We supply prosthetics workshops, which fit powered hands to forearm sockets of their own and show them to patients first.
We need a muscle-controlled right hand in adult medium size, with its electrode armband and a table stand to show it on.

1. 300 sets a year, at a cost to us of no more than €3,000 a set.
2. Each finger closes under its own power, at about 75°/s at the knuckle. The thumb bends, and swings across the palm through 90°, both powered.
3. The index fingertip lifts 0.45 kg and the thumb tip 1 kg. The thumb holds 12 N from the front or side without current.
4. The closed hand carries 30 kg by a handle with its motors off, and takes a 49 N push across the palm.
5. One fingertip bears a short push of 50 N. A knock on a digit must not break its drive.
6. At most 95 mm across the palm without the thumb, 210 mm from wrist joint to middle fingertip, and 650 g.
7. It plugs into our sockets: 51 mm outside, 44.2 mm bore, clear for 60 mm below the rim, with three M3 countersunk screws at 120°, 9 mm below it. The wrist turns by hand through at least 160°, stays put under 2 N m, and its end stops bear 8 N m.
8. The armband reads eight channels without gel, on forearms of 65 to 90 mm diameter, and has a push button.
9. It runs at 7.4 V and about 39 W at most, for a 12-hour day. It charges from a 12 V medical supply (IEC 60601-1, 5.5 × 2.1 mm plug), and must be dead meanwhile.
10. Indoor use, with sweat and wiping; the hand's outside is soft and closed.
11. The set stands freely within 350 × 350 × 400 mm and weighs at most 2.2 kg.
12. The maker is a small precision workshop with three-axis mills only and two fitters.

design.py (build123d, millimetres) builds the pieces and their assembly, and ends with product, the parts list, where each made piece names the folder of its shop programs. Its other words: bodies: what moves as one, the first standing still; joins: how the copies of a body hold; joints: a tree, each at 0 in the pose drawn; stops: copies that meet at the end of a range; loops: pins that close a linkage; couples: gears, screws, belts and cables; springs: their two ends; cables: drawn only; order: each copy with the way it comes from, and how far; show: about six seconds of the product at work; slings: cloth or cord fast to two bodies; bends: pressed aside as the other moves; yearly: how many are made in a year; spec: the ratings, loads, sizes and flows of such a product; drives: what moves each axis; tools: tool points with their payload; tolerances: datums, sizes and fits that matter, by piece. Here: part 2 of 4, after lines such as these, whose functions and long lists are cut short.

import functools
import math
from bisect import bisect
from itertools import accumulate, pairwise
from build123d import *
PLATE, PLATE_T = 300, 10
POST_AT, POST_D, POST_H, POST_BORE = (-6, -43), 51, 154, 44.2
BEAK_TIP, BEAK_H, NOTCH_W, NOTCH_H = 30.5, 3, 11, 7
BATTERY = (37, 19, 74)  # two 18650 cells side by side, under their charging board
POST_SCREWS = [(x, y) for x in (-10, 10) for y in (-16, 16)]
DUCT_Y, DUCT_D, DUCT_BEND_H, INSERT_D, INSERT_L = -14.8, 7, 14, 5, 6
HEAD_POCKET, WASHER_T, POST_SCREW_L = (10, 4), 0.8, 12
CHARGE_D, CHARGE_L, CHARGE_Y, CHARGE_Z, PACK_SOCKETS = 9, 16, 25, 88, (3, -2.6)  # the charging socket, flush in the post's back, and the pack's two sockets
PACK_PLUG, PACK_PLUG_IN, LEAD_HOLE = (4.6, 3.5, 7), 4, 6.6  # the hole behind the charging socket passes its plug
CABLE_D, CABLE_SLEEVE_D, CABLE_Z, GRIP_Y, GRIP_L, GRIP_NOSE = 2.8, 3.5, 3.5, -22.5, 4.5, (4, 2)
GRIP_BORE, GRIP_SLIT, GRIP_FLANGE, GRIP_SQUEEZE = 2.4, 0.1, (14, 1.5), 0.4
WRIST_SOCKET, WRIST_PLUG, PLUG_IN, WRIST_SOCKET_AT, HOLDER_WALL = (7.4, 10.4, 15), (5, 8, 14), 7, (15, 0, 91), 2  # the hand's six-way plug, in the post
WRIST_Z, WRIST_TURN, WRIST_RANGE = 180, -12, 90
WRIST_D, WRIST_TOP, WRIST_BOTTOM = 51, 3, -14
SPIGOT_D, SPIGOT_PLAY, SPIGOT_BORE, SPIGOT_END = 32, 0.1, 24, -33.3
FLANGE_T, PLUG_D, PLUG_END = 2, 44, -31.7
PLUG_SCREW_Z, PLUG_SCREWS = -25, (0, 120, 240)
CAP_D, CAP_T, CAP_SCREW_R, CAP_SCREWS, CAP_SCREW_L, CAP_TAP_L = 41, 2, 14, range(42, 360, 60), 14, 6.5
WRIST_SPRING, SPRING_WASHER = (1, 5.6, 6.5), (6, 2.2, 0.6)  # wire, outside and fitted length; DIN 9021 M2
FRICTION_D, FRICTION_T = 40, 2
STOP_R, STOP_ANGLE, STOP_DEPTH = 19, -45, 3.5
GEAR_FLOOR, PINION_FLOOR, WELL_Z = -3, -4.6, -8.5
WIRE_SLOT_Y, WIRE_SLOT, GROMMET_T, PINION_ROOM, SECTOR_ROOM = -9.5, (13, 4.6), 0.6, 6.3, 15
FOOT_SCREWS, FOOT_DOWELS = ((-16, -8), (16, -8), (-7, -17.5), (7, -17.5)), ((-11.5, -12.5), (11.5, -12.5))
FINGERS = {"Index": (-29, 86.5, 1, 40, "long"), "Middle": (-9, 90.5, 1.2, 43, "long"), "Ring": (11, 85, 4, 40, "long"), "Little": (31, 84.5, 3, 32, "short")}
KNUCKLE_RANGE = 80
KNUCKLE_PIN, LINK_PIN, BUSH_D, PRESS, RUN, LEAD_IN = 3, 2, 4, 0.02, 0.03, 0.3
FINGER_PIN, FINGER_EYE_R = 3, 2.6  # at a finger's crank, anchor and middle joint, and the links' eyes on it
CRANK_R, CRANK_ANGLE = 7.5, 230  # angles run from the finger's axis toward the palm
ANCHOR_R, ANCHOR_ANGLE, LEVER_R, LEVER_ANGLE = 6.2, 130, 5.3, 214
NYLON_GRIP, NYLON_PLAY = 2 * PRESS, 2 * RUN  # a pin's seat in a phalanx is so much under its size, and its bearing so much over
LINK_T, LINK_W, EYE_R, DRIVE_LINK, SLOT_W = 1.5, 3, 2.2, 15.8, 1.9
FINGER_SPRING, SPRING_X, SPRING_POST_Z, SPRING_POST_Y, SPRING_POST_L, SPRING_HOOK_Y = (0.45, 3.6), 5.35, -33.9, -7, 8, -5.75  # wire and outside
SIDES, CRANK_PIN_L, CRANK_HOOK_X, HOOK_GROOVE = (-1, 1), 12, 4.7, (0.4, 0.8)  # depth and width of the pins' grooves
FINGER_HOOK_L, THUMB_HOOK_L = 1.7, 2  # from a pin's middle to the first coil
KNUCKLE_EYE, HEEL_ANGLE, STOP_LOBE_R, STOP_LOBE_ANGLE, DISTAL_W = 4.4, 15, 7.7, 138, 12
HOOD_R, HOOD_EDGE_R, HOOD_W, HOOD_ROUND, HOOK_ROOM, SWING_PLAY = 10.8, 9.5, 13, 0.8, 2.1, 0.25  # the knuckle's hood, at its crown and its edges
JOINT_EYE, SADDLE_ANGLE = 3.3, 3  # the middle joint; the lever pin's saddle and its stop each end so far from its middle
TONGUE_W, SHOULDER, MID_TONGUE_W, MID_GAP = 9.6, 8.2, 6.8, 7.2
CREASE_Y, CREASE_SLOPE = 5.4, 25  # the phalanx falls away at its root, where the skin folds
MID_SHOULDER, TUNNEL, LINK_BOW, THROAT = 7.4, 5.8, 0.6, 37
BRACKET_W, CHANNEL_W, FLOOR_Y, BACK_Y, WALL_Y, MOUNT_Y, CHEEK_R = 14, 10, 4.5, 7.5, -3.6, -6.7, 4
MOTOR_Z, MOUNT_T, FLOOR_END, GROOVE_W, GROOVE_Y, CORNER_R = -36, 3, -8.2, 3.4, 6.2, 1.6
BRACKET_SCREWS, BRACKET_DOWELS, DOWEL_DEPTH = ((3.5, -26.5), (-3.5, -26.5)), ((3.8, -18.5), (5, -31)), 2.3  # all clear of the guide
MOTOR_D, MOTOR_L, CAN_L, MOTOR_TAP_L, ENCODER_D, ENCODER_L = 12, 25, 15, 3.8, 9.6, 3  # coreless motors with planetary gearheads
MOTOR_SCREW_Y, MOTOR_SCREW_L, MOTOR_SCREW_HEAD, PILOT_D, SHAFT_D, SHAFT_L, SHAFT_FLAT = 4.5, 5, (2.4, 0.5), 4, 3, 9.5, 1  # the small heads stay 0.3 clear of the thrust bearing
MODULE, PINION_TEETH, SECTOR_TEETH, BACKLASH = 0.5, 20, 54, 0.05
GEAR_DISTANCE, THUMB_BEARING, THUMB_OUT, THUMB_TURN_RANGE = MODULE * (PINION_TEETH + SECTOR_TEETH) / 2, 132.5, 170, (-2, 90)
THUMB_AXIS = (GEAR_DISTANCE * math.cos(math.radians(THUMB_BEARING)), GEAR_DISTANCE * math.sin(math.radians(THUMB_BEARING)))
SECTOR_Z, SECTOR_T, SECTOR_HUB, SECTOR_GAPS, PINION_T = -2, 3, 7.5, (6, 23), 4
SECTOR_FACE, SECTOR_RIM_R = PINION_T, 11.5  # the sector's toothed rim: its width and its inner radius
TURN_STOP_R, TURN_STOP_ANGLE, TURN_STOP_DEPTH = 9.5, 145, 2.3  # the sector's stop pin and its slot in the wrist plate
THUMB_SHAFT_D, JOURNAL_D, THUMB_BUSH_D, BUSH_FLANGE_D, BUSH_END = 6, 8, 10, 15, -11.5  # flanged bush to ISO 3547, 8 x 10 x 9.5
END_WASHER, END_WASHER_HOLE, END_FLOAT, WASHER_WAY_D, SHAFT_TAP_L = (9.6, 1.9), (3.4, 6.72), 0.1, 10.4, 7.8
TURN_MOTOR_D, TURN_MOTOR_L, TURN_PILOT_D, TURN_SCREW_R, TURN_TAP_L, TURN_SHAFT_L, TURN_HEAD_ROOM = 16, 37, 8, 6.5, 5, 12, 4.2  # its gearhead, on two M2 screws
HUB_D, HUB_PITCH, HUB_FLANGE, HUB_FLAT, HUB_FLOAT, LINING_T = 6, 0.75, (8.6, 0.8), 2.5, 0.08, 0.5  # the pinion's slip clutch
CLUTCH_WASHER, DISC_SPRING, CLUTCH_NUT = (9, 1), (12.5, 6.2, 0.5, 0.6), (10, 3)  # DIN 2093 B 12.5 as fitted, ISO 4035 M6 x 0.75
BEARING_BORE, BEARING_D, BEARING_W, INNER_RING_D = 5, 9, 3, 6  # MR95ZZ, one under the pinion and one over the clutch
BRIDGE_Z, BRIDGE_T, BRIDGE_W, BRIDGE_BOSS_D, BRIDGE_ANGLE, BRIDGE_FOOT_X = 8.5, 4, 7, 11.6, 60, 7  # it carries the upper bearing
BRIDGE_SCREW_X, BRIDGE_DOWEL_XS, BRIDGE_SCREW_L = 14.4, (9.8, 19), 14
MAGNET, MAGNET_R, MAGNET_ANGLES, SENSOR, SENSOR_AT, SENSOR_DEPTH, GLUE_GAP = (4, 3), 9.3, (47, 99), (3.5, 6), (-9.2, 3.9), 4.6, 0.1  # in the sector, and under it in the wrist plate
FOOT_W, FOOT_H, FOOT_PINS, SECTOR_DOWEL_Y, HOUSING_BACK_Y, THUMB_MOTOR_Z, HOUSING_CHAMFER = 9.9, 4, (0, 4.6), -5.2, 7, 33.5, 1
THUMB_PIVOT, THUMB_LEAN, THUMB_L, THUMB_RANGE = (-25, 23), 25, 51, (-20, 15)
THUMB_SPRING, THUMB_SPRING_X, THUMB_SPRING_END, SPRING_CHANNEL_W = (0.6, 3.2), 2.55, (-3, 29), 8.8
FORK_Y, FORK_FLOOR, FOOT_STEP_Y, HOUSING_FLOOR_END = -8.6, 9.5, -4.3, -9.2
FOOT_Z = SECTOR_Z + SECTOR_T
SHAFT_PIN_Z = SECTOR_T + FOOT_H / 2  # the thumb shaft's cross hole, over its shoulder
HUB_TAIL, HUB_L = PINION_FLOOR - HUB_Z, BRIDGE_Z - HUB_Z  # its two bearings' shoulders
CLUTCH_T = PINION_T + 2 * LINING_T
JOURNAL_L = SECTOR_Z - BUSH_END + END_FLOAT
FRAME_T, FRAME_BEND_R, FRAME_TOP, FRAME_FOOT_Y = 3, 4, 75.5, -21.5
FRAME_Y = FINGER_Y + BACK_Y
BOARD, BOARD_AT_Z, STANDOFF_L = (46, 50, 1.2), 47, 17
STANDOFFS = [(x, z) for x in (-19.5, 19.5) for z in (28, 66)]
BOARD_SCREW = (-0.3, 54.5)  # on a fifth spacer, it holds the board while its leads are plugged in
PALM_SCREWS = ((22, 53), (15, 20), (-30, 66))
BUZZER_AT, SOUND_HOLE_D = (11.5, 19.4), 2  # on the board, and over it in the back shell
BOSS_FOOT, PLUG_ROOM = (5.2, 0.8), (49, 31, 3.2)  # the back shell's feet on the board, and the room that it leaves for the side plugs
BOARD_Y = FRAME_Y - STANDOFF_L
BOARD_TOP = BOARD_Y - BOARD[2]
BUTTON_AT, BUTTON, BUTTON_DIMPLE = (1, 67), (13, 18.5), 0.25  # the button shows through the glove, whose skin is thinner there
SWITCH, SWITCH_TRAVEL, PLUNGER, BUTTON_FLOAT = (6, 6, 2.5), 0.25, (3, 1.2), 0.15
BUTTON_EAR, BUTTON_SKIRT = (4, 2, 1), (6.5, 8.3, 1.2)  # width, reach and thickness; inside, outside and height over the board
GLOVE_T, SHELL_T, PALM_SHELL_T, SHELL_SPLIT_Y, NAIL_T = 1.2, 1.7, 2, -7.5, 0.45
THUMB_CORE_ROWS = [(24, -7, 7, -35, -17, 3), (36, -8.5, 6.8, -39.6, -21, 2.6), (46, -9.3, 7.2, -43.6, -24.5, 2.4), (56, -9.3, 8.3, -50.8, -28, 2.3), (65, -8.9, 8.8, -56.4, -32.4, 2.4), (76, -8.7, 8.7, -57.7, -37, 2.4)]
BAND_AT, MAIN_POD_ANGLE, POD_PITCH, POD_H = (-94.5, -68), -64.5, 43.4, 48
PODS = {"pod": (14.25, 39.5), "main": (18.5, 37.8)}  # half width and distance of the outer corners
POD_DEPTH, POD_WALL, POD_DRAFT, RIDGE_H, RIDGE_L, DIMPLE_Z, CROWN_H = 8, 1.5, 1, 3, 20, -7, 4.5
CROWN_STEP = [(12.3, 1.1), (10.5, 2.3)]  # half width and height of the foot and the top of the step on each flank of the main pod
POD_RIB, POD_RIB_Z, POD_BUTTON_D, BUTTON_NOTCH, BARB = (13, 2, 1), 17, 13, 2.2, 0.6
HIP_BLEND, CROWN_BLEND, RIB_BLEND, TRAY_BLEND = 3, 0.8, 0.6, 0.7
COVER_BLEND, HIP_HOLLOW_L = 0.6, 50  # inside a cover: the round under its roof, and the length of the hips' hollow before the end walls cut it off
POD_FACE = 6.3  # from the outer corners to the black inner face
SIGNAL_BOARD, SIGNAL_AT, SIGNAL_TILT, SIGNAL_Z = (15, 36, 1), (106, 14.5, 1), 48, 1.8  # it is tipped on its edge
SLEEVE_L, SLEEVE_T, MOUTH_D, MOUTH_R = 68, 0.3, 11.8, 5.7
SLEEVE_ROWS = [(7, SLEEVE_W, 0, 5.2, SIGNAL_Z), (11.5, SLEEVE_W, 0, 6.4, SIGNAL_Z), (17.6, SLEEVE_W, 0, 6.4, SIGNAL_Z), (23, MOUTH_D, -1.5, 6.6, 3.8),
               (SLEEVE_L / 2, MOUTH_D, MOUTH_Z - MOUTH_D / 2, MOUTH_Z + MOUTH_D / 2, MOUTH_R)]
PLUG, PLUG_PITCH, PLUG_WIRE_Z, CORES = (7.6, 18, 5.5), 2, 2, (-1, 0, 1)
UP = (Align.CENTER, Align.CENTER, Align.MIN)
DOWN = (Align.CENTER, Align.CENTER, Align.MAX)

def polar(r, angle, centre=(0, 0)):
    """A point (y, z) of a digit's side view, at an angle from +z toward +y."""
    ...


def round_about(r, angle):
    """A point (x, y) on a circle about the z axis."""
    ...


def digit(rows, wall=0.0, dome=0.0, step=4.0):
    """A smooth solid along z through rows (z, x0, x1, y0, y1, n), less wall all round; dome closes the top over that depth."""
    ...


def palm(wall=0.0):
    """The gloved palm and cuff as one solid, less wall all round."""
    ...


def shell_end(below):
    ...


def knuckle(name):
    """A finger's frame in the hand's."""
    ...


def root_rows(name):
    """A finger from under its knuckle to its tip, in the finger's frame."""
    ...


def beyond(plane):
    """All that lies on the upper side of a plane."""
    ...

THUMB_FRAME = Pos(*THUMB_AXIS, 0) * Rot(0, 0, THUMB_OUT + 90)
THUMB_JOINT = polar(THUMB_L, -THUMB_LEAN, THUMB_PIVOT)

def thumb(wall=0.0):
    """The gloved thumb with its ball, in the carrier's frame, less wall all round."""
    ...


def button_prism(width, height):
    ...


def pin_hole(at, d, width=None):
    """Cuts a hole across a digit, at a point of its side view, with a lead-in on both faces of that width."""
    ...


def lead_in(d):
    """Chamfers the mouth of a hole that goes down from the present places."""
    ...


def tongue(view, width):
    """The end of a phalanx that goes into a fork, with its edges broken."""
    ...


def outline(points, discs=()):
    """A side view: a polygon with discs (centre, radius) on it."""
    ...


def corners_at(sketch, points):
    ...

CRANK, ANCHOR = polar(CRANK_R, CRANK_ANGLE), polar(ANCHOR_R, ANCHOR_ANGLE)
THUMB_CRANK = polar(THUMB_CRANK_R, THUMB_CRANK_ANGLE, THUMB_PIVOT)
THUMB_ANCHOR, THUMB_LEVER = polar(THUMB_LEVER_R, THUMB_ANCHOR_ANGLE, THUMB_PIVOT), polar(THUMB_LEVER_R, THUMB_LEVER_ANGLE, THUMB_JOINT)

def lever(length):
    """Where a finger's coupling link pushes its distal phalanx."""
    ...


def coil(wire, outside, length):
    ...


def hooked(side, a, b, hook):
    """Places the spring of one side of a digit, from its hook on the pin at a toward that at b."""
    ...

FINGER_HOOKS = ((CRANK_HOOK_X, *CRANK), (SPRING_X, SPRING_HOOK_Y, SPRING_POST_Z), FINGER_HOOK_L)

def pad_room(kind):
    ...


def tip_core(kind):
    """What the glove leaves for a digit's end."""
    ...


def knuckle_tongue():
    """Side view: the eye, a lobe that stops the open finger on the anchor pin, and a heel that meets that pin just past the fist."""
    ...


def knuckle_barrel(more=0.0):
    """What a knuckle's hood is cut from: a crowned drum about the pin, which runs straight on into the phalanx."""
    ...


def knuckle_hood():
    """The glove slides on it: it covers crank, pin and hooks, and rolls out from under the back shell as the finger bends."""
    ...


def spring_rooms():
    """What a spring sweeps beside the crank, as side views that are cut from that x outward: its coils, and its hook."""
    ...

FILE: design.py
def make_proximal(finger):
    length = FINGERS[finger][3]
    joint, shoulder = (0, length), length - MID_SHOULDER
    with BuildPart() as phalanx:
        extrude(outline([(-20, SHOULDER), (CREASE_Y, SHOULDER), polar(17, CREASE_SLOPE, (CREASE_Y, SHOULDER)), (20, shoulder), (-20, shoulder)]), 20, both=True)
        extrude(outline([(-HOOD_R - 3, SHOULDER), (-HOOD_R - 0.2, SHOULDER), (-HOOD_R - 3, 2 * SHOULDER)]), 20, both=True, mode=Mode.SUBTRACT)  # its back runs down to the hood
        add(knuckle_hood())
        add(digit(root_rows(finger)[:4], GLOVE_T + 0.05), mode=Mode.INTERSECT)
        # tongue in the knuckle bracket, under the hood; it keeps its width on the side where the crank pin bears
        add(tongue(knuckle_tongue(), TONGUE_W))
        for x, room in spring_rooms():
            for side in SIDES:
                extrude(Pos(side * x, 0, 0) * room, HOOD_W, dir=(side, 0, 0), mode=Mode.SUBTRACT)
        # tongue in the distal phalanx, with a seat in its back that stops the lever pin when the finger is open
        back = polar(8, LEVER_ANGLE - SADDLE_ANGLE, joint)
        add(tongue(outline([joint, back, (-5, shoulder - 1), (6.3, shoulder - 1), polar(9.5, 141, joint), (3, length - 3.9), (3, length)], [(joint, JOINT_EYE)]), MID_TONGUE_W))
        extrude(outline([(-12, -12), (12, -12), (12, SHOULDER), (TUNNEL + LINK_BOW, SHOULDER), (TUNNEL, shoulder), (12, shoulder), (12, length + 5), (-TUNNEL, length + 5), (-TUNNEL, -1.5), (-12, -3.5)]), SLOT_W / 2, both=True, mode=Mode.SUBTRACT)
        pin_hole(ANCHOR, FINGER_PIN + NYLON_PLAY)
        pin_hole(lever(length), LINK_PIN + NYLON_PLAY)
        pin_hole((0, 0), BUSH_D, TONGUE_W)
        pin_hole(CRANK, FINGER_PIN - NYLON_GRIP, 2 * CRANK_HOOK_X - HOOK_GROOVE[1])
        pin_hole(joint, FINGER_PIN + NYLON_PLAY, MID_TONGUE_W)
    return phalanx.part


def press_flats(width, below):
    """Flattens a phalanx's flanks round its pins, to back the press and to stop it."""
    with Locations(*[(side * (width / 2 + 5), 0, below) for side in (-1, 1)]):
        Box(10, 200, 30, align=DOWN, mode=Mode.SUBTRACT)


def make_distal(tip):
    """Middle and end phalanx in one, with a fixed bend; the middle joint is the origin. Its back closes over the joint, and is a saddle for the lever pin right up to the link."""
    pin, throat = lever(0), polar(4.5, THROAT)
    with BuildPart() as phalanx:
        add(tip_core(tip))
        extrude(outline([(-12, 5), polar(2.6, 240, pin), polar(2.6, 140, pin), (2.8, -2.4), throat, polar(30, THROAT), (20, 60), (-12, 60)], [((0, 0), JOINT_EYE + 0.4), (pin, 2.65)]), 20, both=True, mode=Mode.INTERSECT)
        extrude(outline([(0, 0), polar(15, LEVER_ANGLE + SADDLE_ANGLE), (15, -12), (15, throat[1]), (0, throat[1])], [((0, 0), JOINT_EYE + SWING_PLAY)]), MID_GAP / 2, both=True, mode=Mode.SUBTRACT)
        extrude(outline([(-15, -12), (15, -12), (15, -1.8), (-15, -1.8)]), SLOT_W / 2, both=True, mode=Mode.SUBTRACT)
        add(pad_room(tip), mode=Mode.SUBTRACT)
        press_flats(DISTAL_W, 2.5)
        pin_hole((0, 0), FINGER_PIN - NYLON_GRIP, DISTAL_W)
        pin_hole(pin, LINK_PIN - NYLON_GRIP, DISTAL_W)
    return phalanx.part


def along_thumb(*points):
    """Points given across and along the thumb's first phalanx, in the carrier's side view."""
    return [polar(across, 90 - THUMB_LEAN, polar(along, -THUMB_LEAN, THUMB_PIVOT)) for across, along in points]


THUMB_SPRING_PIN, THUMB_DISTAL_W = along_thumb(THUMB_SPRING_END)[0], 16
THUMB_HOOKS = ((THUMB_SPRING_X, *THUMB_ANCHOR), (THUMB_SPRING_X, *THUMB_SPRING_PIN), THUMB_HOOK_L)


def make_thumb_proximal():
    shoulder = THUMB_L - 8.2
    with BuildPart() as phalanx:
        add(digit(THUMB_CORE_ROWS))
        extrude(outline(along_thumb((-20, SHOULDER), (20, SHOULDER), (20, shoulder), (-20, shoulder))), 20, both=True, mode=Mode.INTERSECT)
        add(tongue(outline(along_thumb((0, -3.2), (12, -4.6), (13.6, -0.8), (6, SHOULDER + 1), (-5.5, SHOULDER + 1), (-2, 2.5)), [(THUMB_PIVOT, 3.4), (THUMB_CRANK, 2.6)]), TONGUE_W))
        add(tongue(outline(along_thumb((2, THUMB_L - 2), (7, shoulder - 1), (-8, shoulder - 1), (-8, THUMB_L - 4), (-2, THUMB_L + 2)), [(THUMB_JOINT, 3.2)]), TONGUE_W))
        extrude(outline(along_thumb((-10, -10), (20, -10), (20, 7), (4.3, 7), (7, shoulder), (12, shoulder), (12, THUMB_L + 6), (-4, THUMB_L + 6), (-6.2, SHOULDER), (-10, SHOULDER))), SLOT_W / 2, both=True, mode=Mode.SUBTRACT)
        across_, along = THUMB_SPRING_END
        extrude(outline(along_thumb((-15, -5), (-3.5, -5), (-3.45, 0), (across_ + 2.1, along + 2.2), (-15, along + 2.2))), SPRING_CHANNEL_W / 2, both=True, mode=Mode.SUBTRACT)
        pin_hole(THUMB_SPRING_PIN, LINK_PIN - NYLON_GRIP)
        pin_hole(THUMB_PIVOT, BUSH_D, TONGUE_W)
        pin_hole(THUMB_CRANK, LINK_PIN - NYLON_GRIP, TONGUE_W)
        pin_hole(THUMB_JOINT, LINK_PIN + NYLON_PLAY, TONGUE_W)
    return phalanx.part


def make_thumb_distal():
    base = THUMB_L + 4.5
    with BuildPart() as phalanx:
        add(tip_core("thumb"))
        extrude(outline(along_thumb((-20, base), (-9, base), (-2.4, THUMB_L - 2.4), (5, THUMB_L - 3), (12, base), (25, base), (25, 110), (-20, 110)), [(THUMB_JOINT, 3.5), (THUMB_LEVER, 2.7)]), 20, both=True, mode=Mode.INTERSECT)
        extrude(outline(along_thumb((-25, 30), (25, 30), (25, base + 0.2), (-25, base + 0.2))), CHANNEL_W / 2, both=True, mode=Mode.SUBTRACT)
        add(pad_room("thumb"), mode=Mode.SUBTRACT)
        press_flats(THUMB_DISTAL_W, THUMB_LEVER[1] + 3)
        pin_hole(THUMB_JOINT, LINK_PIN - NYLON_GRIP, THUMB_DISTAL_W)
        pin_hole(THUMB_LEVER, LINK_PIN - NYLON_GRIP, THUMB_DISTAL_W)
    return phalanx.part


# ---- Thumb rotation

def carrier_side(heel_r=CORNER_R):
    top, heel = FOOT_Z + FOOT_H, (FORK_Y, FOOT_Z + FOOT_H)
    head = [polar(5.6, 5, THUMB_PIVOT), polar(10.6, 252, THUMB_PIVOT)]
    with BuildSketch() as view:
        Polygon((FORK_Y + 0.5, FOOT_Z), (HOUSING_BACK_Y, FOOT_Z), (HOUSING_BACK_Y, top), heel, (FORK_Y, FORK_FLOOR + 2.5), *head, align=None)
        if heel_r:
            fillet(corners_at(view, [heel]), heel_r)
        fillet(corners_at(view, head), 2.8)
    return view.sketch


def make_thumb_carrier():
    """Its foot lies in the thumb's drive housing, its fork carries the first phalanx."""
    with BuildPart() as carrier:
        extrude(Plane.YZ * carrier_side(), BRACKET_W / 2, both=True)
        with Locations(*[(x * (FOOT_W / 2 + 5), FOOT_STEP_Y + 10, 0) for x in (-1, 1)]):
            Box(10, 20, 20, mode=Mode.SUBTRACT)
        with Locations((0, 0, FORK_FLOOR)):
            Box(CHANNEL_W, 100, 40, align=UP, mode=Mode.SUBTRACT)
        Cylinder(THUMB_SHAFT_D / 2, 20, mode=Mode.SUBTRACT)
        with Locations(Pos(0, 0, FOOT_Z) * Rot(180, 0, 0)):
            lead_in(THUMB_SHAFT_D)
        with Locations((0, SECTOR_DOWEL_Y)):
            Cylinder((LINK_PIN - PRESS) / 2, 14, mode=Mode.SUBTRACT)
        for y in FOOT_PINS:
            pin_hole((y, FOOT_Z + FOOT_H / 2), LINK_PIN - PRESS, FOOT_W)
        pin_hole(THUMB_PIVOT, KNUCKLE_PIN - PRESS, BRACKET_W)
        pin_hole(THUMB_ANCHOR, LINK_PIN - PRESS, BRACKET_W)
    return carrier.part


def gear_plan(teeth):
    """Involute spur gear with a gap on +x."""
    pitch = MODULE * teeth / 2
    base, root, tip = pitch * math.cos(math.radians(20)), pitch - 1.25 * MODULE, pitch + MODULE
    involute = lambda r: math.degrees(math.tan(a := math.acos(min(base / r, 1))) - a)
    half = lambda r: 90 / teeth - math.degrees(BACKLASH / 2 / pitch) + involute(pitch) - involute(r)
    start = max(base, root)
    radii = [start, (2 * start + tip) / 3 + 0.1, tip]
    with BuildSketch() as view:
        with BuildLine():
            for k in range(teeth):
                middle, gap = (k + 0.5) * 360 / teeth, (k + 1) * 360 / teeth
                for side in (-1, 1):
                    ThreePointArc(*[round_about(r, middle + side * half(r)) for r in radii])
                    if start > root:
                        Line(round_about(root, middle + side * half(start)), round_about(start, middle + side * half(start)))
                ThreePointArc(*[round_about(tip, middle + side * half(tip)) for side in (-1, 0, 1)])
                ThreePointArc(*[round_about(root, gap + side * (180 / teeth - half(start))) for side in (-1, 0, 1)])
        make_face()
    return view.sketch


def sector_blank(reach=MODULE * (SECTOR_TEETH / 2 + 1)):
    first, last = (k * 360 / SECTOR_TEETH for k in SECTOR_GAPS)
    with BuildSketch() as view:
        with BuildLine():
            ThreePointArc(*[round_about(reach, a) for a in (first, (first + last) / 2, last)])
            Line(round_about(reach, last), round_about(SECTOR_HUB, last + 55))
            ThreePointArc(*[round_about(SECTOR_HUB, a) for a in (last + 55, 270, first - 55)])
            Line(round_about(SECTOR_HUB, first - 55), round_about(reach, first))
        make_face()
    return view.sketch


SECTOR_HOLES = [((0, 0), THUMB_SHAFT_D), ((0, SECTOR_DOWEL_Y), LINK_PIN - PRESS), (round_about(TURN_STOP_R, TURN_STOP_ANGLE), KNUCKLE_PIN - PRESS),
                *[(round_about(MAGNET_R, angle), MAGNET[0] + GLUE_GAP) for angle in MAGNET_ANGLES]]


def make_thumb_sector():
    """Hard-rolled CuSn8, which runs dry on the steel pinion and leaves the magnets' field alone. The carrier's foot stands on the web, inside the toothed rim."""
    with BuildPart() as sector:
        extrude(gear_plan(SECTOR_TEETH), SECTOR_FACE)
        extrude(sector_blank(MODULE * (SECTOR_TEETH / 2 + 1) + 0.02), SECTOR_FACE, mode=Mode.INTERSECT)
        with Locations((0, 0, SECTOR_T)):
            Cylinder(SECTOR_RIM_R, SECTOR_FACE - SECTOR_T, align=UP, mode=Mode.SUBTRACT)
        for at, d in SECTOR_HOLES:
            with Locations(Pos(*at) * Rot(180, 0, 0)):
                CounterSinkHole(d / 2, d / 2 + LEAD_IN, counter_sink_angle=90)
    return sector.part


def shaft_plan(d, flat):
    """A shaft's section, with its flat toward -y."""
    with BuildSketch() as view:
        Circle(d / 2)
        with Locations((0, -flat)):
            Rectangle(d, d, align=(Align.CENTER, Align.MAX), mode=Mode.SUBTRACT)
    return view.sketch


def make_thumb_pinion():
    """Age-hardened (H900) after hobbing. It turns freely on the clutch's hub, and is driven by a friction lining on each face."""
    with BuildPart() as pinion:
        extrude(gear_plan(PINION_TEETH), PINION_T)
        with Locations((0, 0, PINION_T)):
            CounterSinkHole(HUB_D / 2, HUB_D / 2 + LEAD_IN, counter_sink_angle=90)
    return pinion.part


def make_clutch_hub():
    """It runs in a ball bearing at each end, and the gearhead's flatted shaft floats in it, so that this takes torque only. z = 0 is the flange's face under the lower lining.
    Its bronze is the pinion's dry bearing while the clutch slips."""
    journal, seat, (flange, thick), bottom, top = (HUB_D - RUN) / 2, (BEARING_BORE - PRESS / 2) / 2, HUB_FLANGE, HUB_TAIL - BEARING_W, HUB_L + BEARING_W
    with BuildPart() as hub:
        with BuildSketch(Plane.XZ):
            Polygon((0, bottom), (seat - LEAD_IN, bottom), (seat, bottom + LEAD_IN), (seat, HUB_TAIL), (journal, HUB_TAIL), (journal, -thick), (flange / 2, -thick), (flange / 2, 0), (journal, 0),
                    (journal, HUB_L), (seat, HUB_L), (seat, top - LEAD_IN), (seat - LEAD_IN, top), (0, top), align=None)
        revolve(axis=Axis.Z)
        with Locations((0, HUB_FLAT, CLUTCH_T - LINING_T)):
            Box(HUB_D, HUB_D, HUB_L, align=(Align.CENTER, Align.MIN, Align.MIN), mode=Mode.SUBTRACT)
        extrude(shaft_plan(SHAFT_D + HUB_FLOAT, SHAFT_FLAT + HUB_FLOAT / 2), top, both=True, mode=Mode.SUBTRACT)
        with Locations(Pos(0, 0, bottom) * Rot(180, 0, 0)):
            Cone(0, SHAFT_D / 2 + LEAD_IN, SHAFT_D / 2 + LEAD_IN, align=DOWN, mode=Mode.SUBTRACT)
    return hub.part


def make_clutch_lining():
    """Dry. On each hand the nut is set by a torque gauge, until the pinion slips at 0.5 to 0.6 N m, and thread locker keeps it there."""
    return ring(HUB_FLANGE[0], HUB_D + 0.2, LINING_T)

def bridge_plan():
    with BuildSketch() as view:
        Circle(BRIDGE_BOSS_D / 2)
        with Locations((BRIDGE_DOWEL_XS[1] / 2, 0)):
            SlotCenterToCenter(BRIDGE_DOWEL_XS[1], BRIDGE_W)
        fillet(view.vertices().filter_by_position(Axis.X, 0, BRIDGE_BOSS_D / 2), 3.3)
    return view.sketch


def make_bearing_bridge():
    """Dowelled to the wrist plate at z = 0, it reaches over the clutch and holds the hub's upper bearing."""
    arm = BRIDGE_Z - WRIST_TOP
    with BuildPart() as bridge:
        extrude(bridge_plan(), arm + BRIDGE_T)
        Box(2 * BRIDGE_FOOT_X, 2 * BRIDGE_BOSS_D, arm, align=UP, mode=Mode.SUBTRACT)
        with Locations(Pos(0, 0, arm) * Rot(180, 0, 0)):
            CounterBoreHole(BEARING_D / 2 - 0.5, BEARING_D / 2, BEARING_W + END_FLOAT)
            lead_in(BEARING_D)
        with Locations(*[Pos(x, 0, 0) * Rot(180, 0, 0) for x in BRIDGE_DOWEL_XS]):
            CounterSinkHole((KNUCKLE_PIN + PRESS) / 2, KNUCKLE_PIN / 2 + LEAD_IN, counter_sink_angle=90)
        with Locations((BRIDGE_SCREW_X, 0)):
            Hole(1.7)
    return bridge.part


def make_clutch_washer():
    """Keyed by the hub's flat, so that the nut feels no torque."""
    with BuildPart() as washer:
        Cylinder(CLUTCH_WASHER[0] / 2, CLUTCH_WASHER[1], align=UP)
        extrude(shaft_plan(HUB_D + 0.2, HUB_FLAT + 0.1), CLUTCH_WASHER[1], mode=Mode.SUBTRACT)
    return washer.part


def make_thumb_shaft():
    """Pressed through the sector into the carrier, up to its shoulder at z = 0; below that it is the journal. A foot pin goes through its end, and holds the carrier down."""
    with BuildPart() as shaft:
        Cylinder((THUMB_SHAFT_D + PRESS) / 2, SECTOR_T + FOOT_H, align=UP)
        Cylinder((JOURNAL_D - RUN) / 2, JOURNAL_L, align=DOWN)
        rims = shaft.edges().filter_by(GeomType.CIRCLE).sort_by(Axis.Z)
        chamfer([rims[0], rims[-1]], LEAD_IN)
        with Locations(Pos(0, 0, -JOURNAL_L) * Rot(180, 0, 0)):
            Hole(1.5, SHAFT_TAP_L)  # M3
        pin_hole((FOOT_PINS[0], SHAFT_PIN_Z), LINK_PIN - PRESS)
    return shaft.part


def ring(outside, bore, height):
    with BuildPart() as piece:
        Cylinder(outside / 2, height, align=UP)
        Hole(bore / 2)
    return piece.part


def make_thumb_bush():
    """The thumb's pivot, lined with PTFE, so that no grease lies near the clutch; z = 0 is under its flange. 50 N on the pad press it with 37 MPa."""
    with BuildPart() as bush:
        Cylinder((THUMB_BUSH_D + RUN) / 2, GEAR_FLOOR - BUSH_END, align=DOWN)
        chamfer(bush.edges().filter_by(GeomType.CIRCLE).sort_by(Axis.Z)[0], LEAD_IN)
        Cylinder(BUSH_FLANGE_D / 2, SECTOR_Z - GEAR_FLOOR, align=UP)
        with Locations((0, 0, SECTOR_Z - GEAR_FLOOR)):
            CounterSinkHole(JOURNAL_D / 2, JOURNAL_D / 2 + LEAD_IN, counter_sink_angle=90)
    return bush.part


def make_end_washer():
    """Screwed to the thumb's shaft, it holds the thumb down against the bush's end; z = 0 is on the shaft."""
    with BuildPart() as washer:
        Cylinder(END_WASHER[0] / 2, END_WASHER[1], align=UP)
        with Locations((0, 0, END_WASHER[1])):
            CounterSinkHole(END_WASHER_HOLE[0] / 2, END_WASHER_HOLE[1] / 2, counter_sink_angle=90)
    return washer.part


# ---- Wrist

BRIDGE_SCREW, *BRIDGE_DOWELS = (round_about(x, BRIDGE_ANGLE) for x in (BRIDGE_SCREW_X, *BRIDGE_DOWEL_XS))


def gear_pocket():
    with BuildSketch() as view:
        Circle(PINION_ROOM)
        with Locations(THUMB_AXIS):
            Circle(SECTOR_ROOM)
    return view.sketch


def pin_slot(r, first, last):
    """An arc that stops a 3 mm pin at those two angles."""
    play = math.degrees(0.2 / r)
    with BuildSketch() as view:
        with BuildLine(mode=Mode.PRIVATE):
            arc = CenterArc((0, 0), r, first + play, last - first - 2 * play)
        SlotArc(arc, KNUCKLE_PIN + 0.4)
    return view.sketch


def turn_slot():
    """Its ends are the stops of the thumb's rotation."""
    return THUMB_FRAME * pin_slot(TURN_STOP_R, *(TURN_STOP_ANGLE - end for end in THUMB_TURN_RANGE[::-1]))


def make_wrist_plate():
    spigot = (SPIGOT_D - SPIGOT_PLAY) / 2
    with BuildPart() as plate:
        with BuildSketch(Plane.XZ):
            Polygon((0, WRIST_TOP), (0, WELL_Z), (SPIGOT_BORE / 2, WELL_Z), (SPIGOT_BORE / 2, SPIGOT_END), (spigot - 0.4, SPIGOT_END), (spigot, SPIGOT_END + 0.4),
                    (spigot, WRIST_BOTTOM), (WRIST_D / 2, WRIST_BOTTOM), (WRIST_D / 2, WRIST_TOP), align=None)
        revolve(axis=Axis.Z)
        extrude(Plane.XY.offset(GEAR_FLOOR) * gear_pocket(), 10, mode=Mode.SUBTRACT)
        extrude(Pos(0, 0, GEAR_FLOOR) * turn_slot(), TURN_STOP_DEPTH, dir=(0, 0, -1), mode=Mode.SUBTRACT)
        with Locations((*THUMB_AXIS, GEAR_FLOOR)):
            Hole(THUMB_BUSH_D / 2, GEAR_FLOOR - BUSH_END)
            lead_in(THUMB_BUSH_D)
        with Locations((*THUMB_AXIS, BUSH_END)):
            Cylinder(WASHER_WAY_D / 2, 30, align=DOWN, mode=Mode.SUBTRACT)
        with Locations((0, 0, PINION_FLOOR)):  # the lower bearing's seat and the gearhead's pilot are bored in line
            Cylinder(PINION_ROOM, WRIST_TOP - PINION_FLOOR, align=UP, mode=Mode.SUBTRACT)
            CounterBoreHole(TURN_PILOT_D / 2, BEARING_D / 2, BEARING_W, 8)
            lead_in(BEARING_D)
        with Locations(*[(side * TURN_SCREW_R, 0, WRIST_TOP) for side in SIDES]):
            CounterBoreHole(1.1, TURN_HEAD_ROOM / 2, WRIST_TOP - PINION_FLOOR, WRIST_TOP - WELL_Z)
        with Locations((*SENSOR_AT, WELL_Z)):
            Cylinder((SENSOR[0] + GLUE_GAP) / 2, SENSOR_DEPTH, align=UP, mode=Mode.SUBTRACT)
        with BuildSketch(Plane.XY.offset(WELL_Z)):
            with Locations((0, WIRE_SLOT_Y)):
                SlotOverall(*WIRE_SLOT)
        extrude(amount=20, mode=Mode.SUBTRACT)
        with Locations(*[(x, y, WRIST_TOP) for x, y in (*FOOT_SCREWS, BRIDGE_SCREW)]):
            Hole(1.5, 7)  # M3
        with Locations(*[(x, y, WRIST_TOP) for x, y in (*FOOT_DOWELS, *BRIDGE_DOWELS)]):
            CounterSinkHole((KNUCKLE_PIN - PRESS) / 2, KNUCKLE_PIN / 2 + LEAD_IN, 6, 90)
        with Locations(*[(*round_about(CAP_SCREW_R, a), SPIGOT_END) for a in CAP_SCREWS]):
            Hole(1, CAP_TAP_L)  # M2
        with Locations((*round_about(STOP_R, STOP_ANGLE), WRIST_BOTTOM)):
            Cylinder((3 - PRESS) / 2, 6, align=UP, mode=Mode.SUBTRACT)
    return plate.part


def stop_slot():
    return pin_slot(STOP_R, STOP_ANGLE - WRIST_RANGE, STOP_ANGLE + WRIST_RANGE)


def make_wrist_coupling():
    under = WRIST_BOTTOM - FLANGE_T
    with BuildPart() as coupling:
        with BuildSketch(Plane.XZ):
            Polygon((SPIGOT_D / 2, PLUG_END), (PLUG_D / 2 - 0.5, PLUG_END), (PLUG_D / 2, PLUG_END + 0.5), (PLUG_D / 2, under), (WRIST_D / 2, under), (WRIST_D / 2, WRIST_BOTTOM),
                    (SPIGOT_D / 2 + 0.5, WRIST_BOTTOM), (SPIGOT_D / 2, WRIST_BOTTOM - 0.5), align=None)
        revolve(axis=Axis.Z)
        extrude(Plane.XY.offset(WRIST_BOTTOM - STOP_DEPTH) * stop_slot(), STOP_DEPTH, dir=(0, 0, 1), mode=Mode.SUBTRACT)
        for angle in PLUG_SCREWS:
            with Locations(radial(angle - WRIST_TURN, 10, PLUG_SCREW_Z)):
                Cylinder(1.5, 20, align=UP, mode=Mode.SUBTRACT)  # M3
    return coupling.part


def radial(angle, r, z):
    """A place on a cylinder, with its z pointing outward."""
    return Rot(0, 0, angle) * Pos(r, 0, z) * Rot(0, 90, 0)


def make_wrist_cap():
    """The pressure plate: it floats on six screws, 0.4 clear of the spigot, and their springs press it on the friction ring."""
    with BuildPart() as cap:
        add(ring(CAP_D, SPIGOT_BORE - 2, CAP_T))
        with Locations(*[round_about(CAP_SCREW_R, a) for a in CAP_SCREWS]):
            Hole(1.1)
    return cap.part


def make_friction_ring():
    """Dry, under 335 N. With the greased flange it holds the wrist with 2.7 N m (friction 0.3 at radius 18, and 0.12 at 21); the screws set this, and take up wear."""
    return ring(FRICTION_D, SPIGOT_D + 0.3, FRICTION_T)


def make_wrist_spring():
    return coil(*WRIST_SPRING)


# ---- Frame, board and shells

BEND_Z = WRIST_TOP + FRAME_T + FRAME_BEND_R
FRAME_HALF = 23
FRAME_WEB = [(FRAME_HALF, BEND_Z), (FRAME_HALF, 16), (36.3, 50), (36.3, 68), (32.5, FRAME_TOP - 3), (1, FRAME_TOP - 3), (-2, FRAME_TOP), (-16, FRAME_TOP), (-19, FRAME_TOP - 2),
             (-30, FRAME_TOP - 2), (-36, 66), (-36, 56), (-FRAME_HALF, 16), (-FRAME_HALF, BEND_Z)]
FRAME_FOOT = [(-FRAME_HALF, FRAME_Y - FRAME_BEND_R), (-FRAME_HALF, -6), (-9.5, FRAME_FOOT_Y), (9.5, FRAME_FOOT_Y), (FRAME_HALF, -6), (FRAME_HALF, FRAME_Y - FRAME_BEND_R)]
FRAME_WINDOW_Z, FRAME_WINDOW = 39, (26, 22)
WIRE_WAY_W, WIRE_WAY_R, WIRE_WAY_Y, WIRE_WAY_Z = WIRE_SLOT[0] + 0.6, 2.5, WIRE_SLOT_Y - WIRE_SLOT[1] / 2 - 0.3, 16  # it runs right through the bend
BRACKET_HOLES, DOWEL_HOLES = ([tuple((knuckle(name) * Pos(x, BACK_Y, z)).position)[::2] for name in FINGERS for x, z in holes] for holes in (BRACKET_SCREWS, BRACKET_DOWELS))


def make_palm_frame():
    """Milled from the solid: its foot stands on the wrist, its web carries the fingers and the board."""
    palm_face = Plane((0, FRAME_Y + FRAME_T, 0), x_dir=(1, 0, 0), z_dir=(0, -1, 0))
    with BuildPart() as frame:
        with BuildSketch(palm_face) as view:
            Polygon(*FRAME_WEB, align=None)
            fillet(corners_at(view, [FRAME_WEB[k] for k in (1, 5, 8, 12)]), FRAME_T)  # the inner corners, for the cutter
            with Locations((0, FRAME_WINDOW_Z)):
                RectangleRounded(*FRAME_WINDOW, FRAME_T, mode=Mode.SUBTRACT)
            RectangleRounded(WIRE_WAY_W, 2 * WIRE_WAY_Z, WIRE_WAY_R, mode=Mode.SUBTRACT)
            with Locations(*STANDOFFS, BOARD_SCREW, *PALM_SCREWS):
                Circle(1, mode=Mode.SUBTRACT)  # M2
            with Locations(*DOWEL_HOLES):
                Circle((LINK_PIN - PRESS) / 2, mode=Mode.SUBTRACT)
        extrude(amount=FRAME_T)
        with BuildSketch(Plane.XY.offset(WRIST_TOP)):
            Polygon(*FRAME_FOOT, align=None)
            RectangleRounded(WIRE_WAY_W, -2 * WIRE_WAY_Y, WIRE_WAY_R, mode=Mode.SUBTRACT)
            with Locations(*FOOT_SCREWS):
                Circle(1.7, mode=Mode.SUBTRACT)
            with Locations(*FOOT_DOWELS):
                Circle((KNUCKLE_PIN + RUN) / 2, mode=Mode.SUBTRACT)
        extrude(amount=FRAME_T)
        with BuildSketch(*[Plane.YZ.offset(x) for x in (-FRAME_HALF, WIRE_WAY_W / 2)]):
            with Locations((FRAME_Y - FRAME_BEND_R, BEND_Z)):
                Circle(FRAME_BEND_R + FRAME_T)
                Circle(FRAME_BEND_R, mode=Mode.SUBTRACT)
                Rectangle(10, 10, align=(Align.MIN, Align.MAX), mode=Mode.INTERSECT)
        extrude(amount=FRAME_HALF - WIRE_WAY_W / 2)
        with Locations(*[Pos(x, FRAME_Y + FRAME_T, z) * Rot(-90, 0, 0) for x, z in BRACKET_HOLES]):
            CounterSinkHole(1.1, 2.25, FRAME_T, 90)
    return frame.part


BOARD_PLACE = Pos(0, BOARD_Y, BOARD_AT_Z) * Rot(90, 0, 0)
SHELL_PLAY, SPRING_PLAY, LITTLE_NOTCH_Z, SPRING_NOTCH_Z = 0.3, 0.45, -9.7, -10
SCALLOP_R, SCALLOP_Z = 8, 91  # in the back shell's edge, under the glove's webs
THUMB_NOTCH, THUMB_NOTCH_AT, THUMB_NOTCH_ANGLE = (18, 8.4), (-32.7, 13.5, 52.5), 142  # in the palm shell, for the closed thumb
BLUNT_EDGES = [((1.4, 30, 34), (10, 12, 34)), ((19, 8, 80), (43, 4, 10))]  # its window and its top are cut square where they would run out thin: corner and size
SHELL_SEAT, PALM_SEAT, WING = 2, 2.5, (-18, 13, 42)  # plastic under the screw heads; x, y and z of the wing's corner


def make_control_board():
    with BuildPart() as board:
        with BuildSketch():
            RectangleRounded(*BOARD[:2], 2)
            with Locations(*[(x, z - BOARD_AT_Z) for x, z in [*STANDOFFS, BOARD_SCREW]]):
                Circle(1.1, mode=Mode.SUBTRACT)
        extrude(amount=BOARD[2])
    return board.part


def dorsal(gap):
    """The back shell's share of the hand: all behind the parting, and a wing that reaches the thumb's window."""
    with BuildPart() as share:
        with Locations((0, SHELL_SPLIT_Y + gap, 0)):
            Box(120, 50, 120, align=(Align.CENTER, Align.MAX, Align.MIN))
        with Locations((WING[0] + gap, WING[1], WING[2] + gap)):
            Box(40, 40, WING[2], align=Align.MAX)
    return share.part


def shell(side, wall, screws, face, seat):
    """The half of the hand's housing toward side (-1: the back), with bosses that stand on the plane y = face."""
    places = [Pos(x, face, z) * Rot(-90 * side, 0, 0) for x, z in screws]
    with BuildPart() as room:
        add(palm(GLOVE_T + wall))
        with Locations(*places):
            Cylinder(3.2, 30, align=UP, mode=Mode.SUBTRACT)
    with BuildPart() as half:
        add(palm(GLOVE_T + 0.03))
        add(dorsal(0.1 * side), mode=Mode.SUBTRACT if side > 0 else Mode.INTERSECT)
        add(beyond(Plane.XY.offset(WRIST_TOP + 0.2)), mode=Mode.INTERSECT)
        add(beyond(shell_end(GLOVE_T + 0.1)), mode=Mode.SUBTRACT)
        add(room.part, mode=Mode.SUBTRACT)
        add(THUMB_FRAME * thumb(GLOVE_T + 0.4), mode=Mode.SUBTRACT)
        with Locations(*[knuckle(name) * Pos(0, (WALL_Y + BACK_Y) / 2, MOTOR_Z - SHELL_PLAY) for name in ("Index", "Little")]):
            Box(BRACKET_W + 2 * SHELL_PLAY, BACK_Y - WALL_Y + 2 * SHELL_PLAY, CHEEK_R - MOTOR_Z + 2 * SHELL_PLAY, align=UP, mode=Mode.SUBTRACT)
        with Locations(*[knuckle(name) * Pos(0, 0, MOTOR_Z) for name in ("Index", "Little")]):
            Cylinder(MOTOR_D / 2 + SHELL_PLAY, MOTOR_L + SHELL_PLAY, align=DOWN, mode=Mode.SUBTRACT)
        with Locations(*places):
            Cylinder(1.2, 30, align=UP, mode=Mode.SUBTRACT)
        with Locations(*[place * Pos(0, 0, seat) for place in places]):
            Cylinder(2.2, 30, align=UP, mode=Mode.SUBTRACT)
    return half.part


def make_back_shell():
    with BuildPart() as back:
        add(shell(-1, SHELL_T, STANDOFFS, BOARD_TOP, SHELL_SEAT))
        add(button_prism(BUTTON[0] + 0.6, BUTTON[1] + 0.6), mode=Mode.SUBTRACT)
        with Locations(*[Pos(x, BOARD_TOP, z) * Rot(90, 0, 0) for x, z in STANDOFFS]):  # the bosses stand on narrow feet, clear of pads and tracks
            add(ring(BOSS_FOOT[0] + 2, *BOSS_FOOT), mode=Mode.SUBTRACT)
        with Locations(Pos(0, BOARD_TOP, BOARD_AT_Z) * Rot(90, 0, 0)):
            Box(*PLUG_ROOM, align=UP, mode=Mode.SUBTRACT)
            with Locations(BUZZER_AT):
                Cylinder(SOUND_HOLE_D / 2, 10, align=UP, mode=Mode.SUBTRACT)
        with Locations(knuckle("Index") * Pos(0, 0, MOTOR_Z - 0.5)):
            Box(BRACKET_W + 2 * SHELL_PLAY, 2 * (SHELL_PLAY - MOUNT_Y), 9, align=UP, mode=Mode.SUBTRACT)
        for name in FINGERS:  # room for the hood, and for the springs where they stand out most
            add(knuckle(name) * knuckle_barrel(SHELL_PLAY), mode=Mode.SUBTRACT)
            with Locations(*[knuckle(name) * hooked(side, FINGER_HOOKS[1], (CRANK_HOOK_X, *polar(CRANK_R, angle)), -2) for side in SIDES for angle in (270, CRANK_ANGLE + KNUCKLE_RANGE)]):
                Cylinder(FINGER_SPRING[1] / 2 + SPRING_PLAY, CHEEK_R - SPRING_POST_Z, align=UP, mode=Mode.SUBTRACT)
        for name, side in (("Index", -1), ("Little", 1)):  # at the two outer corners that room is an open notch, which leaves no thin skin
            with Locations(knuckle(name) * Pos(side * SPRING_X, -CRANK_R, SPRING_NOTCH_Z) * Rot(0, 0, side * 58)):
                Box(FINGER_SPRING[1], 5, 20, align=(Align.CENTER, Align.MAX, Align.MIN), mode=Mode.SUBTRACT)
        with Locations(*[Pos((a[0] + b[0]) / 2, 0, SCALLOP_Z) * Rot(90, 0, 0) for a, b in pairwise(FINGERS.values())]):
            Cylinder(SCALLOP_R, 30, align=UP, mode=Mode.SUBTRACT)
    return back.part


def make_palm_shell():
    """Its window leaves the thumb free at both ends of its swing, and a notch the closed little finger."""
    with BuildPart() as front:
        add(shell(1, PALM_SHELL_T, PALM_SCREWS, FRAME_Y + FRAME_T, PALM_SEAT))
        with Locations(THUMB_FRAME * Rot(0, 0, -THUMB_TURN_RANGE[1])):
            Box(BRACKET_W + 1.5, 40, 32, align=(Align.CENTER, Align.MAX, Align.MIN), mode=Mode.SUBTRACT)
        for turn, play in ((0, 2 * SHELL_PLAY), (THUMB_TURN_RANGE[0], SHELL_PLAY)):  # the closed thumb, turned out and on its stop
            add(THUMB_FRAME * Rot(0, 0, -turn) * digit(THUMB_CORE_ROWS, -play).rotate(Axis((0, *THUMB_PIVOT), (-1, 0, 0)), THUMB_RANGE[1]), mode=Mode.SUBTRACT)
        with Locations(knuckle("Little") * Pos(0, BACK_Y, LITTLE_NOTCH_Z)):
            Box(BRACKET_W + 4, 6, -LITTLE_NOTCH_Z, align=(Align.CENTER, Align.MIN, Align.MIN), mode=Mode.SUBTRACT)
        with BuildSketch(Pos(*THUMB_NOTCH_AT) * radial(THUMB_NOTCH_ANGLE, 0, 0)):
            SlotOverall(*THUMB_NOTCH)
        extrude(amount=2 * PALM_SHELL_T, both=True, mode=Mode.SUBTRACT)
        for corner, size in BLUNT_EDGES:
            with Locations(corner):
                Box(*size, align=Align.MAX, mode=Mode.SUBTRACT)
    return front.part


def make_button():
    """Flush with the back shell, under the glove. A skirt seats it on the switch, and four ears catch under the shell: wherever it is pressed, it tips about the far ear."""
    under, (wide, reach, thick), (bore, skirt, lift) = GLOVE_T + SHELL_T + BUTTON_FLOAT, BUTTON_EAR, BUTTON_SKIRT
    on_board = Plane((BUTTON_AT[0], BOARD_TOP, BUTTON_AT[1]), x_dir=(1, 0, 0), z_dir=(0, -1, 0))
    with BuildPart() as ears:
        with BuildSketch(on_board.offset(-5)):
            with Locations(*[(x * BUTTON[0] / 2, y * BUTTON[1] / 2) for x, y in ((-1, 0), (1, 0), (0, -1), (0, 1))]):
                Rectangle(wide, 2 * reach)
        extrude(amount=15)
        add(palm(under), mode=Mode.INTERSECT)
        add(palm(under + thick), mode=Mode.SUBTRACT)
    with BuildPart() as button:
        add(palm(GLOVE_T + 0.03) & Pos(0, 5, 0) * button_prism(*BUTTON))
        add(palm(under + thick / 3), mode=Mode.SUBTRACT)
        add(ears.part)
        with Locations(on_board.offset(lift)):
            Box(skirt, skirt, 2.6, align=UP)
            Box(bore, bore, SWITCH[2] - lift, align=UP, mode=Mode.SUBTRACT)
            Box(wide, skirt, SWITCH[2] - lift, align=UP, mode=Mode.SUBTRACT)  # clears the regulator
    return button.part


# ---- Stand

def make_base_plate():
    with BuildPart() as plate:
        Box(PLATE, PLATE, PLATE_T, align=UP)
        with Locations(*[Pos(POST_AT[0] + x, POST_AT[1] + y, 0) * Rot(180, 0, 0) for x, y in POST_SCREWS]):
            CounterBoreHole(2.25, HEAD_POCKET[0] / 2, HEAD_POCKET[1])
    return plate.part


def grip_plan():
    """The cable's grip and its pocket in the post's foot: a nose in the notch, and a flange behind the wall."""
    flank = [(NOTCH_W / 2, 0), (NOTCH_W / 2, GRIP_NOSE[1] - GRIP_L), (GRIP_NOSE[0] / 2, -GRIP_L)]
    with BuildSketch() as view:
        Polygon(*[(-x, y) for x, y in flank], *flank[::-1], align=None)
        Rectangle(*GRIP_FLANGE, align=(Align.CENTER, Align.MIN))
    return view.sketch


def make_post():
    """Holds the battery below and the wrist coupling above; the cable leaves by the beak at its foot."""
    width, depth, height = BATTERY[0] + 0.6, BATTERY[1] + 0.6, BATTERY[2] + 0.2
    flank = math.degrees(math.acos(POST_D / 2 / BEAK_TIP))
    with BuildPart() as post:
        Cylinder(POST_D / 2, POST_H, align=UP)
        with BuildSketch():
            Polygon(round_about(POST_D / 2 - 0.1, 270 - flank), (-2.5, 1.5 - BEAK_TIP), (2.5, 1.5 - BEAK_TIP), round_about(POST_D / 2 - 0.1, 270 + flank), align=None)
        extrude(amount=BEAK_H)
        with BuildSketch():
            SlotOverall(width, depth)
        extrude(amount=height, mode=Mode.SUBTRACT)
        for z, less in ((height, 0), (height + 3, 6)):
            with BuildSketch(Plane.XY.offset(z)):
                SlotOverall(width - less, depth - less)
        loft(mode=Mode.SUBTRACT)
        with BuildSketch(Plane.XY.offset(height + 3)):
            SlotOverall(width - 6, depth - 6)
        extrude(amount=3, mode=Mode.SUBTRACT)
        with Locations((0, 0, height + 5)):
            Cylinder(POST_BORE / 2, POST_H, align=UP, mode=Mode.SUBTRACT)
        chamfer(post.edges().group_by(Axis.Z)[-1].sort_by(SortBy.LENGTH)[0], 0.6)
        with Locations((0, CHARGE_Y - CHARGE_L - 1.5, height + 5)):
            Box(CHARGE_D + 4, CHARGE_L - 1, CHARGE_Z + CHARGE_D / 2 + 2 - height - 5, align=(Align.CENTER, Align.MIN, Align.MIN))
        for r, depth in ((CHARGE_D / 2 + 0.15, CHARGE_L + 1), (LEAD_HOLE / 2, CHARGE_L + 3)):
            with BuildSketch(Plane.XZ.offset(-CHARGE_Y - 1)):
                with Locations((0, CHARGE_Z)):
                    RegularPolygon(r, 8, major_radius=False, rotation=22.5)  # eight-sided, to print without support
            extrude(amount=depth, mode=Mode.SUBTRACT)
        # holder for the wrist's socket, open toward the middle for its leads
        x, y, z = WRIST_SOCKET_AT
        with Locations((x - WRIST_SOCKET[0] / 2 - HOLDER_WALL, y, height + 5)):
            Box(12, WRIST_SOCKET[1] + 2 * HOLDER_WALL, z + WRIST_SOCKET[2] - 3 - height - 5, align=(Align.MIN, Align.CENTER, Align.MIN))
        with Locations(WRIST_SOCKET_AT):
            Box(WRIST_SOCKET[0] + 0.2, WRIST_SOCKET[1] + 0.2, WRIST_SOCKET[2], align=UP, mode=Mode.SUBTRACT)
        with Locations((x + WRIST_SOCKET[0] / 2, y, height + 5)):
            Box(15, WRIST_SOCKET[1] - 3, 40, align=(Align.MAX, Align.CENTER, Align.MIN), mode=Mode.SUBTRACT)
        # the cable's way is open below, so that it goes in with its grip on it; the plate shuts it
        with Locations((0, DUCT_Y)):
            Cylinder(DUCT_D / 2, height + 6, align=UP, mode=Mode.SUBTRACT)
        extrude(outline([(DUCT_Y, 0), (GRIP_Y - 1, 0), (GRIP_Y - 1, NOTCH_H), (GRIP_Y, NOTCH_H), (DUCT_Y, DUCT_BEND_H + 2)]), 2.2, both=True, mode=Mode.SUBTRACT)
        with Locations((0, GRIP_Y)):
            Box(CABLE_SLEEVE_D + 0.3, BEAK_TIP + GRIP_Y, BEAK_H, align=(Align.CENTER, Align.MAX, Align.MIN), mode=Mode.SUBTRACT)
        extrude(Pos(0, GRIP_Y) * grip_plan(), NOTCH_H, mode=Mode.SUBTRACT)
        with Locations(*POST_SCREWS):
            Cylinder(INSERT_D / 2, INSERT_L + 2, align=UP, mode=Mode.SUBTRACT)  # M4 heat-set inserts
        with Locations(*[radial(a, POST_D / 2, WRIST_Z + PLUG_SCREW_Z - PLATE_T) for a in PLUG_SCREWS]):
            CounterSinkHole(1.7, 3.6, 5, 90)
    return post.part


def make_cable_grip():
    """Soft strain relief, slit at one side to go over the finished cable; z = 0 is the cable's axis.
    Its bore is 0.4 under the cable, and the post's screws squeeze it 0.4 more against the plate: it holds about 50 N, and its flange hands them to the post."""
    with BuildPart() as grip:
        extrude(Pos(0, 0, -CABLE_Z) * grip_plan(), NOTCH_H + GRIP_SQUEEZE)
        Cylinder(GRIP_BORE / 2, 20, rotation=(90, 0, 0), mode=Mode.SUBTRACT)
        Box(GRIP_FLANGE[0], 20, GRIP_SLIT, align=(Align.MIN, Align.CENTER, Align.CENTER), mode=Mode.SUBTRACT)
    return grip.part


def make_wrist_socket():
    """z = 0 is the end that its leads enter; a groove keys the plug."""
    with BuildPart() as socket:
        Box(*WRIST_SOCKET, align=UP)
        with Locations((0, 0, WRIST_SOCKET[2])):
            Box(WRIST_PLUG[0] - PRESS, WRIST_PLUG[1] - PRESS, PLUG_IN, align=DOWN, mode=Mode.SUBTRACT)
            with Locations((-WRIST_PLUG[0] / 2, 0)):
                Box(1.3, 2.1, PLUG_IN, align=DOWN, mode=Mode.SUBTRACT)
    return socket.part


def make_wrist_plug():
    with BuildPart() as plug:
        Box(*WRIST_PLUG, align=UP)
        with Locations((-WRIST_PLUG[0] / 2, 0)):
            Box(1.2, 2, PLUG_IN, align=UP)
        with Locations((0, 0, PLUG_IN)):
            Box(*WRIST_SOCKET[:2], WRIST_PLUG[2] - PLUG_IN, align=UP)
    return plug.part


def make_insert():
    with BuildPart() as insert:
        Cylinder(INSERT_D / 2, INSERT_L, align=DOWN)
        Hole(2)
    return insert.part


def make_grommet():
    """Lines the wire slot of wrist plate and palm frame; z = 0 is under its collar."""
    with BuildPart() as grommet:
        for more, depth in ((0, WELL_Z - WRIST_TOP - FRAME_T), (2, 1)):
            with BuildSketch():
                SlotOverall(WIRE_SLOT[0] + more, WIRE_SLOT[1] + more)
                SlotOverall(WIRE_SLOT[0] - 2 * GROMMET_T, WIRE_SLOT[1] - 2 * GROMMET_T, mode=Mode.SUBTRACT)
            extrude(amount=depth)
    return grommet.part

def make_battery():
    with BuildPart() as pack:
        with BuildSketch():
            SlotOverall(*BATTERY[:2])
        extrude(amount=BATTERY[2])
        with Locations(*[(x, 0, BATTERY[2]) for x in PACK_SOCKETS]):
            Box(PACK_PLUG[0] - PRESS, PACK_PLUG[1] - PRESS, PACK_PLUG_IN, align=DOWN, mode=Mode.SUBTRACT)
            with Locations((0, PACK_PLUG[1] / 2)):
                Box(1.3, 1.3, PACK_PLUG_IN, align=DOWN, mode=Mode.SUBTRACT)
    return pack.part


def make_pack_plug():
    """A rib keys it; its leads leave at the top."""
    with BuildPart() as plug:
        Box(*PACK_PLUG, align=UP)
        with Locations((0, PACK_PLUG[1] / 2)):
            Box(1.2, 1.2, PACK_PLUG[2], align=UP)
    return plug.part


def make_charge_socket():
    """DC socket for a 5.5 x 2.1 plug; z = 0 is its mouth."""
    with BuildPart() as jack:
        Cylinder(CHARGE_D / 2, CHARGE_L, align=DOWN)
        Hole(2.9, 9.5)
        with Locations((0, 0, -1)):
            Cylinder(1, 9, align=DOWN)
    return jack.part


def make_signal_board():
    with BuildPart() as board:
        with BuildSketch():
            RectangleRounded(*SIGNAL_BOARD[:2], 1)
        extrude(amount=SIGNAL_BOARD[2])
    return board.part


def make_shrink_sleeve():
    """Shrunk onto the signal board and its sockets, and still round at its two open ends; its underside is z = 0."""
    with BuildPart() as sleeve:
        for less, mode in ((0, Mode.ADD), (SLEEVE_T, Mode.SUBTRACT)):
            for y, width, low, high, corner in [(-y, *rest) for y, *rest in SLEEVE_ROWS[::-1]] + SLEEVE_ROWS:
                with BuildSketch(Plane.XZ.offset(y)):
                    with Locations((0, (low + high) / 2)):
                        RectangleRounded(width - 2 * less, high - low - 2 * less, corner - less)
            loft(ruled=True, mode=mode)
    return sleeve.part


def make_plug():
    """A three-way wire-to-wire plug in its socket."""
    width, length, height = PLUG
    with BuildPart() as plug:
        Box(width, length * 0.6, height, align=UP)
        Box(width - 1.2, length, height - 1.4, align=UP)
        with Locations((0, -length * 0.12, 0)):
            Box(width + 1.2, 2, height - 1, align=UP)
        with Locations(*[(core * PLUG_PITCH, length * 0.2, height) for core in CORES]):
            Box(1.2, 0.9, 1, mode=Mode.SUBTRACT)
    return plug.part


# ---- Armband

def pod_plan(kind, inset=0.0):
    """A pod seen along the arm: its flanks point at the arm's middle."""
    half, out = PODS[kind]
    return [((half * y / out - inset) * side, y) for side, y in ((-1, out - 12), (1, out - 12), (1, out), (1, out + 8), (-1, out + 8), (-1, out))]


def pod_face(kind, wall=0.0):
    """What stands outside a pod's corners: a hipped roof, or the main pod's crown. With a wall it is their hollow, whose slopes run on down by half their rise."""
    (half, out), run_on = PODS[kind], 0.5 * bool(wall)
    foot, eaves = half - 1.5 * wall, out - wall
    with BuildPart() as face:
        if kind == "pod":
            base, ridge = Vector(2 * foot, eaves, HIP_HOLLOW_L if wall else POD_H), Vector(1, eaves + RIDGE_H, RIDGE_L)
            for width, y, length in (base + (base - ridge) * run_on, ridge):
                with BuildSketch(Plane.XZ.offset(-y)):
                    Rectangle(width, length)
            loft(ruled=bool(wall))
            if not wall:
                fillet(face.edges().filter_by_position(Axis.Y, out + 0.1, out + RIDGE_H + 0.1), HIP_BLEND)
        else:
            taper, end = math.tan(math.radians(POD_DRAFT)) * 2, POD_H / 2
            with BuildSketch() as crown:
                with BuildLine():
                    left, right = ([(side * (x - wall / 3), eaves + high) for x, high in CROWN_STEP] for side in SIDES)
                    feet = [(side * (foot + (foot - right[0][0]) * run_on), eaves - CROWN_STEP[0][1] * run_on) for side in SIDES]
                    Polyline(*left[::-1], *feet, *right)
                    ThreePointArc(right[1], (0, eaves + CROWN_H), left[1])
                make_face()
                fillet(corners_at(crown, left + right), CROWN_BLEND)
            extrude(amount=end, both=True)
            extrude(outline([(eaves - 1, -end - taper), (eaves + 9, -end + 9 * taper), (eaves + 9, end - 9 * taper), (eaves - 1, end + taper)]), 30, both=True, mode=Mode.INTERSECT)
    return face.part


def roof_hollow(kind):
    """Under a cover's roof, from end wall to end wall, into which it is rounded; it leaves a ledge on each flank for the housing's rim."""
    back, lean, (_, barb_x, inside) = PODS[kind][1] - POD_WALL, math.tan(math.radians(POD_DRAFT)), barb_room(kind)
    wall = [(back + rise, inside - lean * (rise + (POD_DEPTH - POD_WALL) / 2)) for rise in (-POD_DEPTH, POD_DEPTH)]
    with BuildPart() as hollow:
        add(pod_face(kind, POD_WALL))
        extrude(outline(wall + [(y, -z) for y, z in wall[::-1]]), 30, both=True, mode=Mode.INTERSECT)
        ends = hollow.faces().sort_by(Axis.Z)
        fillet([edge for end in (ends[0], ends[-1]) for edge in end.edges().sort_by(Axis.Y)[1:]], COVER_BLEND)
        split(bisect_by=Plane.XZ.offset(-back), keep=Keep.BOTTOM)
        with Locations(*[(x * (barb_x + 4.9), back, z * (inside - BARB + 4.9)) for x in SIDES for z in SIDES]):
            Box(10, 10, 10, mode=Mode.SUBTRACT)  # the core has to pass the barbs
    return hollow.part


def barb_room(kind):
    """The four pockets behind a cover's barbs, from its flanks inward."""
    half, out = PODS[kind]
    return out - POD_FACE - 0.1, half * (out - POD_DEPTH) / out - 2.5, POD_H / 2 - POD_WALL
